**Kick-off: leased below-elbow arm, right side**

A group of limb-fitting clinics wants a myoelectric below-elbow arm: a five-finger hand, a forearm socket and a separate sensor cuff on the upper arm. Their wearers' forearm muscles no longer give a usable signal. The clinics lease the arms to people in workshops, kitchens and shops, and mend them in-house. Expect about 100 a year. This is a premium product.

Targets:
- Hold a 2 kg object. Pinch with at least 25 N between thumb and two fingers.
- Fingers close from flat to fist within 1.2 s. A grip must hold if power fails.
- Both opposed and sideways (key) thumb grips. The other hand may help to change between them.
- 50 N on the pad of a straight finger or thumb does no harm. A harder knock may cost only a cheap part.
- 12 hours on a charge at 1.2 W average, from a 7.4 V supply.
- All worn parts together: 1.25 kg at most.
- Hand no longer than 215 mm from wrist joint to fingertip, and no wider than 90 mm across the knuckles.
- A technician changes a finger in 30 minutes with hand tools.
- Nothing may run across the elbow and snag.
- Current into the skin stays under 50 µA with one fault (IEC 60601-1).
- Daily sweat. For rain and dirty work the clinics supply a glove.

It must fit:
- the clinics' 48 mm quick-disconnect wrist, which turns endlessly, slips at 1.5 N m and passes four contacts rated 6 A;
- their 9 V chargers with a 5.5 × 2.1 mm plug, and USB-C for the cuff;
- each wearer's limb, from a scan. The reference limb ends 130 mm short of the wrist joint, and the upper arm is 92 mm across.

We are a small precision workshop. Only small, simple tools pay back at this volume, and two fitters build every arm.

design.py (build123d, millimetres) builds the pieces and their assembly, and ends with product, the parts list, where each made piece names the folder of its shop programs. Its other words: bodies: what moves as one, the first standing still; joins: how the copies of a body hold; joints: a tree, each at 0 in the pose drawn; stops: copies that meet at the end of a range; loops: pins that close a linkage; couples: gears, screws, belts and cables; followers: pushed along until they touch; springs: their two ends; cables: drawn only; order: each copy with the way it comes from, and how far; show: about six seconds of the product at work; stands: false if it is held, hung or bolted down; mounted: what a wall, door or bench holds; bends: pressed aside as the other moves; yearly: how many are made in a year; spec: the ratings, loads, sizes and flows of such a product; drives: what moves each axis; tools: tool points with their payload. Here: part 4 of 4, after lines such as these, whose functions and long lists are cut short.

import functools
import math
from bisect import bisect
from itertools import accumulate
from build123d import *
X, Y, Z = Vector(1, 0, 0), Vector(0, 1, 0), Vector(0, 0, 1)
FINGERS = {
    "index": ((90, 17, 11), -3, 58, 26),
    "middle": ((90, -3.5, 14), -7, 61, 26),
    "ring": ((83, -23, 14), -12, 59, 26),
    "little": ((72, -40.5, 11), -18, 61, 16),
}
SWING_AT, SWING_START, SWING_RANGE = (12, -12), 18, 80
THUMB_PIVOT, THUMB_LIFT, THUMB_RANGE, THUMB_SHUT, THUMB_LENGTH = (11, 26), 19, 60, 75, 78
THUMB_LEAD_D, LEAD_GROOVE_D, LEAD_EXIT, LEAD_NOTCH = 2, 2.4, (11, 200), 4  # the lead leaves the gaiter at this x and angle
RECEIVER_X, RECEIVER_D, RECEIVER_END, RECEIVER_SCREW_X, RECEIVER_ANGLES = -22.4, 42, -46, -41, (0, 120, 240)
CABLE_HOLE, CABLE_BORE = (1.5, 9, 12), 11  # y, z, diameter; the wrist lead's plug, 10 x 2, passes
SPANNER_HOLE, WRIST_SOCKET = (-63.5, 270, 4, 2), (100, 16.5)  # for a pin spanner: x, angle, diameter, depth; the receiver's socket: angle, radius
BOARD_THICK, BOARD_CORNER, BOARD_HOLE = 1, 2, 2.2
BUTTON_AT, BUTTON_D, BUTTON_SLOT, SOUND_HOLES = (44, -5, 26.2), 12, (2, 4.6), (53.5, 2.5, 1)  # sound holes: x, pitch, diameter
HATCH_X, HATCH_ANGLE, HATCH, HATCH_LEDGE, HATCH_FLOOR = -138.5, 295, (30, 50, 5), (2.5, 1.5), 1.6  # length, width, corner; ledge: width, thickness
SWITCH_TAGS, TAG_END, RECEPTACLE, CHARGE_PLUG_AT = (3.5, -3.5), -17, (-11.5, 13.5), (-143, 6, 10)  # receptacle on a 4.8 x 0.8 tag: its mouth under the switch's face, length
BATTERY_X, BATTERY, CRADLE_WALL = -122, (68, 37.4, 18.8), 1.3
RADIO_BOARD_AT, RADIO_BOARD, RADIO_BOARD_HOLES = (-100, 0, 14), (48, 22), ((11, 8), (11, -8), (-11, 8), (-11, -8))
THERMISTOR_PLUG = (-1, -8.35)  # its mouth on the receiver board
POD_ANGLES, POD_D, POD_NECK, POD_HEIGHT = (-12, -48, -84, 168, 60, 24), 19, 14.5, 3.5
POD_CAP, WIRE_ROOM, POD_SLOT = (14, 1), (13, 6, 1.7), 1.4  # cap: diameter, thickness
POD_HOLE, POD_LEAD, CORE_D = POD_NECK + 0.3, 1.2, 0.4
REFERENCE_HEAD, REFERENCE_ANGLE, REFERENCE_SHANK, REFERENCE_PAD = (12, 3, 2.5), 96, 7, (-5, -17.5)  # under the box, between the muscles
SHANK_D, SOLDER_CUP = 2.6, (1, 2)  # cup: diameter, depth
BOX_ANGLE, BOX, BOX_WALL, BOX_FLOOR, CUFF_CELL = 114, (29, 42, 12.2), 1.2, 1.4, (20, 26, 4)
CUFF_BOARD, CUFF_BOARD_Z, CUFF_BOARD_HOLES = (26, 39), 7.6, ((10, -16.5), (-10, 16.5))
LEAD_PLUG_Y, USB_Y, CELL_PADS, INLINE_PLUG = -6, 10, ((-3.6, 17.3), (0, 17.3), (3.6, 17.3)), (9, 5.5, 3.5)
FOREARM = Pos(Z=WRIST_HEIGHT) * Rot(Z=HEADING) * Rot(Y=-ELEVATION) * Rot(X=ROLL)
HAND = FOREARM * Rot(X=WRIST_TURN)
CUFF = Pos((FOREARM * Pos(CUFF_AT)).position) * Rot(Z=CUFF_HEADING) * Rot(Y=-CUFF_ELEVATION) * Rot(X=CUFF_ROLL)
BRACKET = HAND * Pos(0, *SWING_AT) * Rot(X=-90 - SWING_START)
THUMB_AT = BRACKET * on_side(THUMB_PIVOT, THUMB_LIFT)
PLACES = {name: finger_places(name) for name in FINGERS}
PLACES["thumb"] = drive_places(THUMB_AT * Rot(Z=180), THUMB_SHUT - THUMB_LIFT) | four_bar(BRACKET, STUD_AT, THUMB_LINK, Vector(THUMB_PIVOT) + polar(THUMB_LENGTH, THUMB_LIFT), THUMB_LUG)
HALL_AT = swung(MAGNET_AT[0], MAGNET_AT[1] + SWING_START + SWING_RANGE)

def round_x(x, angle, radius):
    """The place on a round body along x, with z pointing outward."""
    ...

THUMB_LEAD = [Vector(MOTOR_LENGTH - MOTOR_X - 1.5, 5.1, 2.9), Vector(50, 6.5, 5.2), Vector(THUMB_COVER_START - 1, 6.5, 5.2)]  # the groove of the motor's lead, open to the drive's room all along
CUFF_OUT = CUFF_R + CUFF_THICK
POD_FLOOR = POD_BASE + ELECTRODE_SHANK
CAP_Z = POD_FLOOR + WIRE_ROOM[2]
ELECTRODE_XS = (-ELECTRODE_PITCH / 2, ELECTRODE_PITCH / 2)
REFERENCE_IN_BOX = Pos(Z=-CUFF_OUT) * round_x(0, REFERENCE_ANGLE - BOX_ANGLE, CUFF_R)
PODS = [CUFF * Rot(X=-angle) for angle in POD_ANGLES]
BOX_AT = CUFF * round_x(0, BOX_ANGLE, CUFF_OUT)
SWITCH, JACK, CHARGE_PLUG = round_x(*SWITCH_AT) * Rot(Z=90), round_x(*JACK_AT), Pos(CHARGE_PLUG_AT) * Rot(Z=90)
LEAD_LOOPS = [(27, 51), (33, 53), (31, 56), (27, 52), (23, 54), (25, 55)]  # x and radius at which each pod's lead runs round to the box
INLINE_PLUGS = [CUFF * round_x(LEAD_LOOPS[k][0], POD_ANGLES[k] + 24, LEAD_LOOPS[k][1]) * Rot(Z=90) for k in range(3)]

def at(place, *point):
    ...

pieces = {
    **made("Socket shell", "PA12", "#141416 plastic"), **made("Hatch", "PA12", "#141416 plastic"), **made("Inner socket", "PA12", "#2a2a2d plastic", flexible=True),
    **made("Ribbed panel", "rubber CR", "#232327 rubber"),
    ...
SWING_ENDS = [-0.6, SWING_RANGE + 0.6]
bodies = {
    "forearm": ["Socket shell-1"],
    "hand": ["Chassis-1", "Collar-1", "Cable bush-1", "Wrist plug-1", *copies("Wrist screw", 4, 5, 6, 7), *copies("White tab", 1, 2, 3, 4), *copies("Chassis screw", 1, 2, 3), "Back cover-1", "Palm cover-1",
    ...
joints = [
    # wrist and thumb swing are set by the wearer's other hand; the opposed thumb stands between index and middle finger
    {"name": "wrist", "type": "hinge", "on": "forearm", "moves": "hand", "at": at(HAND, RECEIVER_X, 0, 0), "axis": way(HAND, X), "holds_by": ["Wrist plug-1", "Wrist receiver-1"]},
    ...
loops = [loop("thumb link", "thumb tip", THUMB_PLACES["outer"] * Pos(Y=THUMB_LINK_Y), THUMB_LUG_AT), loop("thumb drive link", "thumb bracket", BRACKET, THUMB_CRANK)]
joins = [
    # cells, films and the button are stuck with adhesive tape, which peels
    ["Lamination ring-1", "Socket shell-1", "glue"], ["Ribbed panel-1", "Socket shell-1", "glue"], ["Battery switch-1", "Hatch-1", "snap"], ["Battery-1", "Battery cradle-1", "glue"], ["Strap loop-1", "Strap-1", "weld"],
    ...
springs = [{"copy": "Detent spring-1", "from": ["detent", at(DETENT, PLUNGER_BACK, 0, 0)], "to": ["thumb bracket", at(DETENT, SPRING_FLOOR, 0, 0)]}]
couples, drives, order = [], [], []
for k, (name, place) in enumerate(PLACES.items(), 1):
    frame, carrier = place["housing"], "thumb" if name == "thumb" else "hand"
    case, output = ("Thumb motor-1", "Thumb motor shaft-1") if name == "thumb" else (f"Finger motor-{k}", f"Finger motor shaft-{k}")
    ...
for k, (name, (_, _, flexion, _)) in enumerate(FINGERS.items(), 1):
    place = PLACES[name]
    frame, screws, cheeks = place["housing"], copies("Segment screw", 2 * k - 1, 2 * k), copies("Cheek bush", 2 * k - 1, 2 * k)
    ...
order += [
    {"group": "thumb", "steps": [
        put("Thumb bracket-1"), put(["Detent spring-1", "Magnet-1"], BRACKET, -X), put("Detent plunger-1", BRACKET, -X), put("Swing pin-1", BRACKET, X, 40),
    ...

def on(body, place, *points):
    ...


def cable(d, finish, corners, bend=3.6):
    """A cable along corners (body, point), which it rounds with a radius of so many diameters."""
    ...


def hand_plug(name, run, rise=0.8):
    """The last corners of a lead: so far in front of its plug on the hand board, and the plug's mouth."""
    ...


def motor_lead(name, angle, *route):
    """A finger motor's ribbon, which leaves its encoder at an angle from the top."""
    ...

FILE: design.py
def wrist_leads(k):
    """One of the four wires from the receiver board to the wrist, and on from the wrist to the hand board."""
    (d, colour), pin, row = WRIST_WIRES[k], 2 * k - 3, 1.6 * k - 2.4
    x, (angle, radius), z = RECEIVER_END - 3.6 + row, WRIST_SOCKET, RADIO_Z + 0.2
    slack = [round_x(x, angle + turn, radius / math.cos(math.radians(18))).position for turn in range(18, 200, 36)]
    forearm = on("forearm", FOREARM, round_x(x, angle, radius).position, *slack, (x, -9, z), (x, -pin, z), (RADIO_FRONT, -pin, z))
    y, plug = THROUGH_Y + row, [spot + Y * pin for spot in hand_plug("supply", 7, 1)]
    return [cable(d, colour, forearm), cable(d, colour, on("hand", HAND, (-16, y, THROUGH_Z + 2), (3, y, THROUGH_Z + 2), (11, y - 5.5, 20.3), *plug))]


def switch_lead(k):
    """From a receptacle on the switch to the receiver board, in a loop that lets the hatch come 60 mm off its seat."""
    x, down, low, up, pin = HATCH_X + 2.5 - 3 * k, 3 - 4.5 * k, -19 - 2 * k, 19 + 2 * k, 2.3 - 2 * k
    start = (SWITCH * Pos(SWITCH_TAGS[k], 0, TAG_END)).position
    return cable(1.4, RED, on("forearm", FOREARM, start, (HATCH_X, down, start.Z), (x, down, low), (x, up, low), (x, up, RADIO_Z), (x, pin, RADIO_Z), (RADIO_REAR, pin, RADIO_Z)))


def charge_leads(side, colour):
    """The charge socket's short tail to its in-line plug, and a like loop from there to the receiver board."""
    z, half = CHARGE_PLUG_AT[2], INLINE_PLUG[0] / 2
    near, far = ((CHARGE_PLUG * Pos(way * half, side * 1.2)).position for way in (-1, 1))
    tail = on("forearm", FOREARM * JACK, (-side * 1.2, 0, -13), (-side * 1.2, 0, -17)) + on("forearm", FOREARM, near - Y * 2.5, near)
    back, low, high, pin = RADIO_REAR - 10 + side * 0.5, -13 - side * 0.5, RADIO_Z + 4, -7.2 + side * 0.5
    slack = on("forearm", FOREARM, far, (far.X, 15, z), (far.X, 15, low), (back, 15, low), (back, 15, high), (back, pin, high), (RADIO_REAR - 4, pin, RADIO_Z), (RADIO_REAR, pin, RADIO_Z))
    return [cable(0.8, colour, run) for run in (tail, slack)]


def pod_leads(k):
    """From a pod's electrodes to the cuff board: a core from each into a screened lead, which may part at an in-line plug."""
    (x, radius), angle, level = LEAD_LOOPS[k], POD_ANGLES[k], CAP_Z - POD_SLOT / 2
    turn, span = (1 if angle < BOX_ANGLE else -1), abs(BOX_ANGLE - angle)
    y, z = LEAD_PLUG_Y + 1.6 * (-0.5, 1.5, 0.5, 2.5, -2.5, -1.5)[k], CUFF_BOARD_Z + BOARD_THICK + 1
    first = [round_x(reach, angle, height).position for reach, height in ((WIRE_ROOM[0] / 2, level), (POD_D / 2 + 1, level), (17, CUFF_OUT + POD_HEIGHT))]
    arc = [round_x(x, angle + turn * step, radius / math.cos(math.radians(10))).position for step in range(14, span - 24, 20)]
    runs = [on("forearm", CUFF, *first, *arc) + on("forearm", BOX_AT, (x, y, z), (CUFF_BOARD[0] / 2 - 1, y, z))]
    if k < len(INLINE_PLUGS):
        plug, cut = on("forearm", INLINE_PLUGS[k], (0, 0, 0)), len(first) + 1
        runs = [runs[0][:cut] + plug, plug + runs[0][cut:]]
    cores = [on("forearm", PODS[k], (cup, 0, POD_FLOOR - SOLDER_CUP[1]), (cup, 0, level), (WIRE_ROOM[0] / 2, 0, level)) for cup in ELECTRODE_XS]
    return [*(cable(POD_LEAD, "dark grey rubber", run) for run in runs), *(cable(CORE_D, colour, core) for colour, core in zip((RED, RIBBON), cores))]


RIBBON, RED, GREY_CORD, CORD = "grey plastic", "red plastic", "black plastic", 2.5
RIBBON_THICK, WRIST_WIRES = 0.6, ((1.4, GREY_CORD), (1.4, RED), (1, "white plastic"), (1, "blue plastic"))  # AWG 28 ribbons; AWG 20 for ground and supply, AWG 26 for open and close
THROUGH_Y, THROUGH_Z = CABLE_HOLE[:2]
RADIO_Z, RADIO_REAR, RADIO_FRONT = RADIO_BOARD_AT[2] + BOARD_THICK + 1, RADIO_BOARD_AT[0] - RADIO_BOARD[0] / 2 + 1, RADIO_BOARD_AT[0] + RADIO_BOARD[0] / 2 - 1
LITTLE = PLACES["little"]

# Rails
#   7.4 V, 4.8 A peak: battery (protection and thermistor inside) - 5 A fuse - battery switch, which is the stop and cuts all drives - cut-out transistor -
#     two of the wrist's four rings - hand board, all on AWG 20 wire. On the receiver board the battery's plug has four ways and the wrist's six, so neither fits the other's socket.
#   9 V adaptor, 0.25 A: charge socket - blocking diode - charger (8.4 V, with the battery's thermistor) - 0.5 A fuse. While it is plugged in, the cut-out keeps the hand dead.
#   3.3 V, 50 mA: a regulator on the receiver board for its radio, and one on the hand board for controller, encoders and Hall switch.
#   3.7 V, 10 mA: the cuff's cell, charged with 0.1 A from its USB socket, and only while its thermistor reads 0 to 45 C - power switch - a 3.3 V regulator for the radio, and a quiet 3 V one for the EMG front end.
# Loads and inputs
#   Index, middle, ring, little and thumb motor: bridges U2 to U6, which report their currents to the controller. They chop at the rated 0.4 A, with which each axis runs and finds its zero at the open end.
#   To tighten a grip, and for the first 50 ms of letting go (a tightened screw takes 0.5 A to undo), the controller raises that limit to 1.7 A (1.6 A from the rail), and runs three motors at most at a time.
#   A one-shot ends each boost after two seconds at the latest; the limit is then 0.4 A again at once, and the next boost may follow.
#   One five-core lead to each: motor, 3.3 V, ground, encoder; the thumb's is round, and is laid in its groove, notch and window with its plug on.
#   The screws lock themselves, so there are no brakes. Hall switch (its magnet is 0.2 mm away when the thumb is opposed, and 9 mm aside when lateral): three-core ribbon.
#   Grip button: two-core tail. The controller measures the rail: it beeps at 6.8 V, and below 6.4 V the hand only opens.
#   Open and close signals: receiver board - the wrist's other two rings - controller.
#   Electrodes: a screened two-core lead from each pod's pair to a differential input of the cuff board, which amplifies and sends by radio; the screen is grounded at the board only.
#   Reference electrode: one wire from the front end's bias drive. Every electrode lies behind 100k. The cuff is charged off the arm.
cables = [
    motor_lead("index", -35, (34, 18.4, 19), (50, 17.5, 20.4)),
    motor_lead("middle", 45, (27, 15.6, 19.2), (39, 16.2, 19.6)),
    motor_lead("ring", -50, (21, -23, 20.5), (28, -25.5, 21)),
    motor_lead("little", 25, (22, -26, 18.5), (38, -27, 20)),
    # the thumb's lead passes round the heel inside the gaiter, and rises in a loose arch that takes up the swing
    cable(THUMB_LEAD_D, GREY_CORD, on("thumb", THUMB_AT, *THUMB_LEAD) + on("thumb bracket", BRACKET, (10, 9.5, 33), (11, 8.8, -7.8), (11, 4.6, -12), (11, -2, -12), (11, -7, -14.6))
          + on("hand", HAND, (9, -0.5, 5), (9, 6.5, 14.5), (19, 13, 17), (30.5, 18, 14.5), *hand_plug("thumb", 3.5, 1)), 3.1),
    cable(RIBBON_THICK, RIBBON, on("hand", HAND, (-6, *HALL_AT), (-11, *HALL_AT), (-11, THROUGH_Y + 2, THROUGH_Z - 2), (5, THROUGH_Y + 2, THROUGH_Z - 2), (12, 5, 19), *hand_plug("hall", 7))),
    # the button's tail and the receiver's lead lie in loops, so that back cover and receiver come off while they are plugged in
    cable(0.4, RIBBON, on("hand", HAND, Vector(BUTTON_AT) + X * 3, Vector(BUTTON_AT) + (3, 0, -2.2), (47, 7, 24), (34, 7, 24), (34, -17, 24), (52, -25, 23.4), *hand_plug("button", 3, 0.6))),
    *(lead for k in range(len(WRIST_WIRES)) for lead in wrist_leads(k)),
    *(cable(0.6, RIBBON, on("forearm", FOREARM, (BATTERY_X, y - 4, 1), (BATTERY_X - 5, y - 4, 1), (BATTERY_X - 5, y - 4, RADIO_Z + 3.5), (RADIO_BOARD_AT[0] + THERMISTOR_PLUG[0] - 6, y + THERMISTOR_PLUG[1], RADIO_Z + 3.5),
                            (RADIO_BOARD_AT[0] + THERMISTOR_PLUG[0] - 3, y + THERMISTOR_PLUG[1], RADIO_Z - 0.3), (RADIO_BOARD_AT[0] + THERMISTOR_PLUG[0] + 1, y + THERMISTOR_PLUG[1], RADIO_Z - 0.3))) for y in (-0.6, 0.6)),
    *(cable(1.4, colour, on("forearm", FOREARM, (BATTERY_X, y, 1), (BATTERY_X - 8, y, 1), (BATTERY_X - 8, y, RADIO_Z), (RADIO_REAR, y, RADIO_Z))) for colour, y in ((RED, 4.3), (GREY_CORD, 6.3))),
    *(switch_lead(k) for k in range(len(SWITCH_TAGS))), *charge_leads(1, RED), *charge_leads(-1, GREY_CORD),
    *(cable(0.6, colour, on("forearm", BOX_AT, (x, CUFF_CELL[1] / 2, BOX_FLOOR + 1.5), (x, y, BOX_FLOOR + 1.5), (x, y, CUFF_BOARD_Z))) for colour, (x, y) in zip((RED, GREY_CORD, RIBBON), CELL_PADS)),
    *(lead for k in range(len(PODS)) for lead in pod_leads(k)),
    cable(CORE_D, RIBBON, on("forearm", BOX_AT * REFERENCE_IN_BOX, (0, 0, REFERENCE_SHANK - SOLDER_CUP[1]), (0, 0, REFERENCE_SHANK + 2))
          + on("forearm", BOX_AT, (*REFERENCE_PAD, CUFF_BOARD_Z - 3), (*REFERENCE_PAD, CUFF_BOARD_Z))),
    cable(CORD, "#f2cf1d fabric", on("hand", HAND, *(round_x(-1.8, angle, 27.5).position for angle in range(262, 443, 20)))),
    cable(CORD, "#f2cf1d fabric", on("hand", HAND, (-1, -15, 23.5), (20, -27.5, 24), (59, -44.5, 23), (70, -50, 19)) + on("little", LITTLE["first"], (5, -9, 8), (18, -5.5, 8.5))),
    cable(CORD, "#f2cf1d fabric", on("little", LITTLE["first"], (11, -6.5, 9.5), (24, -1, 9.5), (38, 8.8, 7)) + on("little tip", LITTLE["outer"], (6, 9.4, 0), (11, 6.5, -8), (14, -7, -8), (19, -9, 1), (17, -6, 10), (14, 3, 10))),
    cable(1.8 * CORD, "#f2cf1d fabric", on("little", LITTLE["first"], (9, -8.2, 9.4), (15, -6.6, 9.6))),
    cable(CORD, "#f2cf1d fabric", on("little", LITTLE["first"], (11, -8, 8), (23, -6, 8), (40, -8.9, 6.2)) + on("little tip", LITTLE["outer"], (6, -9, -2), (11, -6, -8))),
]


OPEN = {name: -finger[2] for name, finger in FINGERS.items()} | {"thumb": THUMB_LIFT - 50}
product = {
    "name": "Myoelectric prosthetic arm with five-finger robot hand and sensor cuff",
    "yearly": 100,
    "pieces": pieces, "bodies": bodies, "joins": joins, "joints": joints, "loops": loops, "couples": couples, "springs": springs, "drives": drives, "cables": cables, "order": order,
    "stops": [{"joint": "thumb swing", "at": end, "between": ["Detent plunger-1", "Collar-1"]} for end in SWING_ENDS],
    "followers": [{"joint": "detent", "between": ["Detent plunger-1", "Detent plate-1"], "toward": -1}],
    # the gaiter's mouth lies loosely round the thumb: the cover takes it along, the nut plate folds its web, and the housing's bare nose and neck push its crown aside
    "bends": [["Gaiter-1", copy] for copy in ("Thumb cover-1", "Nut plate-1", "Knuckle housing-5")],
    "tools": [{"on": "Palm cover-1", "at": at(HAND, 55, -8, -11.5), "payload_kg": 2}],
    "stands": False, "mounted": ["Inner socket-1", "Cuff band-1"],
    "show": [
        {"move": OPEN, "seconds": 0.9}, {"move": {"thumb swing": SWING_RANGE}, "seconds": 0.7},
        {"move": {"index": -10, "middle": -12, "ring": 24, "little": 28, "thumb": -0.5, "wrist": -50}, "seconds": 1},
        {"move": OPEN | {"wrist": 0}, "seconds": 1}, {"move": {"thumb swing": 0}, "seconds": 0.7},
        {"move": {name: 0 for name in FINGERS} | {"thumb": THUMB_LIFT - 4}, "seconds": 1.2}, {"move": {"thumb": 0}, "seconds": 0.5},
    ],
    # The mass is an estimate: a hand of 540 g, with wrist, socket, battery and cuff.
    "spec": {"grams": 1110, "volts": 7.4, "watts": 1.2, "run_hours": 12, "use": "held"},
}
